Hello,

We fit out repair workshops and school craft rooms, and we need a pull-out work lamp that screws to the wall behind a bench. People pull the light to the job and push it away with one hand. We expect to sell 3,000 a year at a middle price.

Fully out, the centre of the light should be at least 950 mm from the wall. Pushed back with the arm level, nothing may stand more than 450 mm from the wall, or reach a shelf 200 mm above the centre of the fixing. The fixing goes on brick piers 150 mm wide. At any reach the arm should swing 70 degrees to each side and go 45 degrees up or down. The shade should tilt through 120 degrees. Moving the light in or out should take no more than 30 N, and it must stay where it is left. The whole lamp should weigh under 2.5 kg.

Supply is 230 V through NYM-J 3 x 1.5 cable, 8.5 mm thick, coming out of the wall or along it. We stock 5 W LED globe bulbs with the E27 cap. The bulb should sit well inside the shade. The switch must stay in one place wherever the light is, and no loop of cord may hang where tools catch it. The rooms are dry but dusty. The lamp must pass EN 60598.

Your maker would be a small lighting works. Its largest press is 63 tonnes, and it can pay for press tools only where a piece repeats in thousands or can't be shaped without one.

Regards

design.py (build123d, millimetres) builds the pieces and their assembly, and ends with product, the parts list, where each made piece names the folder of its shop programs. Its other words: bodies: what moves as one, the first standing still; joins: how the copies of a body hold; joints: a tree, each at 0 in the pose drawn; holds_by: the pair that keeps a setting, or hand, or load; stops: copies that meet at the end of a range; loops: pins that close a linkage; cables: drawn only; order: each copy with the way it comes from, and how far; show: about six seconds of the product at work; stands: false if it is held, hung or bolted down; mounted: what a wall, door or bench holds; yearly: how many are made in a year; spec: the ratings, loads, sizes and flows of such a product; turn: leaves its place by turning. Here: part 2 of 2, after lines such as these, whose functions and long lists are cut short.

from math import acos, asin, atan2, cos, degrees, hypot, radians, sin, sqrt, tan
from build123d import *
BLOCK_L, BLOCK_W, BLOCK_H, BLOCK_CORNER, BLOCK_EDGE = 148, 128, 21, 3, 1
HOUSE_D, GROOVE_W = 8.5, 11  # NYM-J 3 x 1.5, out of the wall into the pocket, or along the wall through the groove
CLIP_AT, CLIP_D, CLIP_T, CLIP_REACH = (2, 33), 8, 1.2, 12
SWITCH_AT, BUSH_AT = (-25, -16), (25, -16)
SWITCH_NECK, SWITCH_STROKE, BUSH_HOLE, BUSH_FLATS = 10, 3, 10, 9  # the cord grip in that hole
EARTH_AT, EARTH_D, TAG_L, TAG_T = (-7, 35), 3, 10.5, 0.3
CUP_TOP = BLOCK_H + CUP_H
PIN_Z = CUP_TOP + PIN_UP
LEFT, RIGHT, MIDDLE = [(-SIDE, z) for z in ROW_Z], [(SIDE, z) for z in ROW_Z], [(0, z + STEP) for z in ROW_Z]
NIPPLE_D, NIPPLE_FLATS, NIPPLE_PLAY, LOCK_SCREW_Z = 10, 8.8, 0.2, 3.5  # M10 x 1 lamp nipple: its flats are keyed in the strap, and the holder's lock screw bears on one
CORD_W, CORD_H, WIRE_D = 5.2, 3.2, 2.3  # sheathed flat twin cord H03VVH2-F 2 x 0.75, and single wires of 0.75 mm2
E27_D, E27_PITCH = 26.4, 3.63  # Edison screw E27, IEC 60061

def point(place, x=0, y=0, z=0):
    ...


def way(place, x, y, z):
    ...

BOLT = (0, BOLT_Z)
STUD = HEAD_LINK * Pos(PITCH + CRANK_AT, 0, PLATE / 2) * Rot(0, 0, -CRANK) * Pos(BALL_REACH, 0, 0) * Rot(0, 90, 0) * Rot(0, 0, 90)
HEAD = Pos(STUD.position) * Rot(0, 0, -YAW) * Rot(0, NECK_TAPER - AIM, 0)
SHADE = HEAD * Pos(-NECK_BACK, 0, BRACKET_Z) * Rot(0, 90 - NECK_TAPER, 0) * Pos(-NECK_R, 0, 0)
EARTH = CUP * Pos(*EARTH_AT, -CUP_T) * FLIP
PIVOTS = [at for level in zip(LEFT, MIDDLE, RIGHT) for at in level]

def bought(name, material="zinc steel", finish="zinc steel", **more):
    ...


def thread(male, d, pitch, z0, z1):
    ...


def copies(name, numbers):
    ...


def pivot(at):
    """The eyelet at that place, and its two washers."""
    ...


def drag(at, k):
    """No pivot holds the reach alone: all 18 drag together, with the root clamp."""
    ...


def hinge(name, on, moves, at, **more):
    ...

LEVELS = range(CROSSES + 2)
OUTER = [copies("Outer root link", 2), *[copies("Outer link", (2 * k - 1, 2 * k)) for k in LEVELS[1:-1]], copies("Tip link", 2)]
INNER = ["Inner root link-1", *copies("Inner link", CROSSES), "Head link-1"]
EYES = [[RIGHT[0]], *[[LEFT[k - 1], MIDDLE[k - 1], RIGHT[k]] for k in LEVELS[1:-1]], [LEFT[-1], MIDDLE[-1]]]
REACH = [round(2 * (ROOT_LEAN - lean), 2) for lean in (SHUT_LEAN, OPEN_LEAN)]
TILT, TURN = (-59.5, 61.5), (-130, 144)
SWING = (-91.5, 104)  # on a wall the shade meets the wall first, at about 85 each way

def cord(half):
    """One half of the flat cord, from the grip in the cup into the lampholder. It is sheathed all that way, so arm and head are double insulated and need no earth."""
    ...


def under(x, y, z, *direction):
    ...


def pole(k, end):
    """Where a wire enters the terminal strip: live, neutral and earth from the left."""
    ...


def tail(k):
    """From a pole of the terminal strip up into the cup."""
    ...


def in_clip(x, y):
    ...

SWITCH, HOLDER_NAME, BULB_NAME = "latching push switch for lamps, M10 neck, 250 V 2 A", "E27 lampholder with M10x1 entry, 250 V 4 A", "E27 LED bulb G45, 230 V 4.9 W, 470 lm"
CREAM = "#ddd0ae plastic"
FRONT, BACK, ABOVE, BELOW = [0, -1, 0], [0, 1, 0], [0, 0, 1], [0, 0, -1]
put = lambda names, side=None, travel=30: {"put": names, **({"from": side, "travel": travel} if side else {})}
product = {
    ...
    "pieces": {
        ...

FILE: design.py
        "Holder body": bought(HOLDER_NAME, "pbt, glass-filled", "black plastic", grams=32,
                              threads=[*thread(False, 10, 1, 0, 10), {"male": False, "d": 3, "pitch": 0.5, "from": [0, -8, LOCK_SCREW_Z], "to": [0, -5, LOCK_SCREW_Z]}]),
        "Lock screw": {"bought": "ISO4026 M3x4"},
        "Holder contacts": bought(HOLDER_NAME, "brass", "brass", grams=8.5, threads=thread(False, E27_D, E27_PITCH, 52, 34)),

        "Bulb cap": bought(BULB_NAME, "brass, nickel-plated", "nickel", grams=6, threads=thread(True, E27_D, E27_PITCH, 6, 23)),
        "Bulb housing": bought(BULB_NAME, "pbt over aluminium", "white plastic", grams=12.7),
        "Bulb globe": bought(BULB_NAME, "pc", "opal white", grams=6.3),
    },
    "bodies": {
        "frame": ["Block-1"],
        "button": ["Switch button-1"],
        "leaf": ["Leaf-1", "Leaf rivet-1", "Leaf spacer-1", *copies("Friction disc", 4)],
        **{f"outer {k}": OUTER[k] + [name for at in EYES[k] for name in pivot(at)] + ["Clamp bolt-1", "Clamp washer-1", "Spring washer-1", "Wing nut-1"] * (k == 0) for k in LEVELS},
        **{f"inner {k}": [INNER[k]] + ["Ball stud-1"] * (k == LEVELS[-1]) for k in LEVELS},
        "head": [*[name for piece in ("Cheek", "Cheek screw", "Cheek nut", "Knuckle pin", "Bracket screw") for name in copies(piece, 2)], "Bracket-1", "Shade-1",
                 "Cheek bush-1", "Cord bush-2", *copies("Lock washer", (2, 3)), "Lock screw-1",
                 "Strap-1", "Nipple-1", "Nipple nut-1", "Holder body-1", "Holder contacts-1", "Bulb cap-1", "Bulb housing-1", "Bulb globe-1"],
    },
    "joins": [
        ["Head link-1", "Ball stud-1", "solder"],  # silver brazed by torch, before plating
        ["Earth stud-1", "Cup-1", "press"],
        ["Cord bush-1", "Cup-1", "snap"],
        ["Cheek bush-1", "Cheek-1", "snap"],
        ["Cord bush-2", "Bracket-1", "snap"],
        *[[name, "Spider-1", "press"] for name in copies("Cup spacer", 3)],
        *[[name, "Leaf-1", "glue"] for name in copies("Friction disc", 4)],  # they stay in line while the arm is pushed on
        *[[name, "Bracket-1", "press"] for name in copies("Knuckle pin", 2)],
        *[[pivot(at)[0], strip, "stake"] for k in LEVELS for at in EYES[k] for strip in OUTER[k]],
    ],
    "joints": [
        {"name": "switch", "type": "slide", "on": "frame", "moves": "button", "at": [*SWITCH_AT, CUP_TOP], "axis": BELOW, "range": [0, SWITCH_STROKE]},
        {"name": "swing", "type": "hinge", "on": "frame", "moves": "leaf", "at": [0, 0, PIN_Z], "axis": [1, 0, 0], "range": SWING, "holds_by": ["Hinge washer-1", "Leaf-1"]},  # the disc springs give 0.8 N m
        hinge("tilt", "leaf", "outer 0", BOLT, range=TILT, holds_by=["Friction disc-1", OUTER[0][0]]),  # all four discs: 9 N m at 900 N
        hinge("reach", "outer 0", "inner 0", BOLT, range=REACH, holds_by=["Friction disc-2", INNER[0]]),
        hinge("right 1", "outer 0", "inner 1", RIGHT[0], holds_by=drag(RIGHT[0], 1)),
        hinge("middle 1", "inner 1", "outer 1", MIDDLE[0], holds_by=drag(MIDDLE[0], 1)),
        *[joint for k in LEVELS[2:] for joint in (hinge(f"left {k}", f"inner {k - 1}", f"outer {k}", LEFT[k - 1], holds_by=drag(LEFT[k - 1], k - 1)),
                                                  hinge(f"right {k}", f"outer {k - 1}", f"inner {k}", RIGHT[k - 1], holds_by=drag(RIGHT[k - 1], k)))],
        {"name": "aim", "type": "ball", "on": f"inner {LEVELS[-1]}", "moves": "head", "at": point(HEAD), "axis": way(STUD, 0, 0, 1),
         "range": {"tilt": [-15, 5], "lean": [-22, 130], "turn": TURN}, "holds_by": ["Cheek-1", "Ball stud-1"]},  # set to 0.8 N m
    ],
    "loops": [{"between": ["inner 0", "outer 1"], "at": [LEFT[0][0], 0, LEFT[0][1]], "axis": BACK},
              *[{"between": [f"inner {k}", f"outer {k}"], "at": [0, 0, MIDDLE[k - 1][1]], "axis": BACK} for k in LEVELS[2:]]],
    "stops": [
        {"joint": "reach", "at": REACH[0], "between": [OUTER[1][0], OUTER[2][0]]},
        {"joint": "reach", "at": REACH[1], "between": [INNER[0], OUTER[0][1]]},
        {"joint": "swing", "at": SWING[0], "between": ["Wing nut-1", "Seat-1"]},
        {"joint": "swing", "at": SWING[1], "between": ["Clamp bolt-1", "Cup-1"]},
        {"joint": "tilt", "at": TILT[0], "between": [INNER[0], "Seat-1"]},
        {"joint": "tilt", "at": TILT[1], "between": [OUTER[0][0], "Seat-1"]},
        *[{"joint": "aim.turn", "at": end, "between": ["Shade-1", link]} for end, link in zip(TURN, OUTER[-1])],
    ],
    "cables": [
        {"d": CORD_H, "finish": CREAM, "through": [under(SWITCH_AT[0] + 6, SWITCH_AT[1] + 6, 7, 1, 0.3, 0), under(14, -7, 3, 1, -0.3, -0.1), *cord(1)]},  # switched live
        {"d": CORD_H, "finish": CREAM, "through": [*tail(1), under(15, -16, 3, 1, 0, 0), *cord(-1)]},  # neutral
        {"d": WIRE_D, "finish": "brown plastic", "through": [*tail(0), under(SWITCH_AT[0] + 6, SWITCH_AT[1] - 4, 7, -1, 0, 0)]},  # live to the switch
        {"d": WIRE_D, "finish": "green plastic", "through": [*tail(2), under(9, -7, 6, 0, 1, 0), under(8, 28, 7, -0.2, 1, 0.2),
            ["frame", point(EARTH, TAG_L, 0, TAG_T), [0, 0, 1]]]},  # earth of the cup, green and yellow
        {"d": HOUSE_D, "finish": "grey plastic", "through": [in_clip(0, BLOCK_W / 2), in_clip(0, CLIP_AT[1] - 7)]},  # house cable, fused at the fuse board
        *[{"d": 2.8, "finish": f"{colour} plastic", "through": [in_clip(2.5 * (k - 1), CLIP_AT[1] - 6), pole(k, 1)]} for k, colour in enumerate(("brown", "blue", "green"))],
    ],
    "order": [
        put(["Block-1"]),
        put(["Hanger-1", "Terminal strip-1", "Cable clip-1"], BELOW), put([*copies("Hanger screw", 2), *copies("Strip screw", 2), "Clip screw-1"], BELOW),
        {"group": "stalk", "steps": [put(["Head link-1"]), put(["Ball stud-1"], way(STUD, 0, 0, 1))]},
        {"group": "arm", "steps": [  # stacked on the eyelets, which are then set
            put([pair[1] for pair in OUTER]), put(copies("Eyelet", len(PIVOTS)), FRONT), put(copies("Wave washer", len(PIVOTS)), FRONT), put(INNER[:-1], FRONT), put(["@stalk"], FRONT),
            put(copies("Fibre washer", len(PIVOTS)), FRONT), put([pair[0] for pair in OUTER], FRONT)]},
        {"group": "hinge", "steps": [  # the leaf is riveted last, so that its tongues spring over the root link
            put(["Leaf-1"]), put(copies("Friction disc", 4), ABOVE, 35), put(["@arm"], ABOVE, 40), put(["Clamp bolt-1"], FRONT),
            put(["Leaf spacer-1"], [1, 0, 0]), put(["Leaf rivet-1"], FRONT), put(["Clamp washer-1"], BACK), put(["Spring washer-1"], BACK), put(["Wing nut-1"], BACK)]},
        {"group": "socket", "steps": [  # the cord is wired here first
            put(["Strap-1"]), *[put([name], way(SHADE, 0, 0, -1)) for name in ("Nipple-1", "Nipple nut-1")],
            put(["Holder body-1", "Holder contacts-1"], way(SHADE, 0, 0, 1), 60), put(["Lock screw-1"], way(SHADE, 0, -1, 0))]},
        {"group": "jaw", "steps": [put(["Bracket-1"]), put(["Cheek-1"], way(HEAD, 0, -1, 0)), put(["Knuckle pin-1"], way(HEAD, -1, 0, 0), 45)]},
        {"group": "head", "steps": [
            put(["Shade-1"]), put(["@socket"], way(SHADE, 0, 0, 1), 190),
            *[put(names, way(HEAD, 0, 0, -1), 45) for names in (["@jaw"], copies("Lock washer", (2, 3)), copies("Bracket screw", 2), ["Cord bush-2"])],
            put(["Cheek bush-1"], way(HEAD, 0, -1, 0))]},
        {"group": "foot", "steps": [put(["Spider-1"]), put(copies("Cup spacer", 3), BELOW)]},
        {"group": "lamp", "steps": [
            put(["Cup-1"]), put(["Earth stud-1"], ABOVE), put(["@foot"], BELOW), put(["Seat-1"], ABOVE), put(copies("Seat rivet", 2), ABOVE),
            *[put(names, BELOW) for names in (["Earth tag-1"], ["Lock washer-1"], ["Earth nut-1"], ["Switch body-1", "Switch button-1"])], put(["Switch ring-1"], ABOVE),
            put(["@hinge"], ABOVE), *[put(copies(name, 2), FRONT) for name in ("Disc spring", "Hinge washer")],  # slid in beside the leaf, with the lugs sprung apart in a jig until the pin is in
            put(["Hinge pin-1"], [1, 0, 0], 45), put(["Hinge screw-1"], [-1, 0, 0]),
            put(["@head"], way(HEAD, 0, -1, 0), 110), put(["Cheek-2"], way(HEAD, 0, 1, 0)), put(["Knuckle pin-2"], way(HEAD, -1, 0, 0), 45),  # a light tap along the pin seats it
            put(copies("Cheek screw", 2), way(HEAD, 0, -1, 0)), put(copies("Cheek nut", 2), way(HEAD, 0, 1, 0)),
            put(["Cord bush-1"], ABOVE)]},  # on the cord, once that is woven down the arm
        put(["@lamp"], ABOVE), put(copies("Cup screw", 3), ABOVE, 35),  # driven with the arm swung aside
        put(["Bulb cap-1", "Bulb housing-1", "Bulb globe-1"], way(SHADE, 0, 0, 1), 150),
    ],
    "show": [
        {"move": {"switch": SWITCH_STROKE}, "seconds": 0.3}, {"light": True, "seconds": 0.2}, {"move": {"switch": 0}, "seconds": 0.3},
        {"move": {"reach": 36, "tilt": -18, "aim.lean": 15}, "seconds": 1.5},
        {"move": {"tilt": 0, "aim.turn": -25}, "seconds": 1},
        {"move": {"reach": -12, "tilt": 6, "aim.lean": 0, "aim.turn": 0}, "seconds": 1.5},
        {"move": {"swing": 15}, "seconds": 0.6},
        {"move": {"reach": 0, "tilt": 0, "swing": 0}, "seconds": 0.9},
    ],
    "stands": False,
    "mounted": ["Block-1"],  # screwed to a wall by its corner holes, hanger uppermost, so that the swing carries no weight
    "spec": {"volts": 230, "watts": 4.9,
             "loads": [{"on": "Ball stud-1", "newtons": 18, "way": [1, 0, 0]}]},  # 1.3 times the moment of the lamp's own weight on a wall, level and at full reach
}
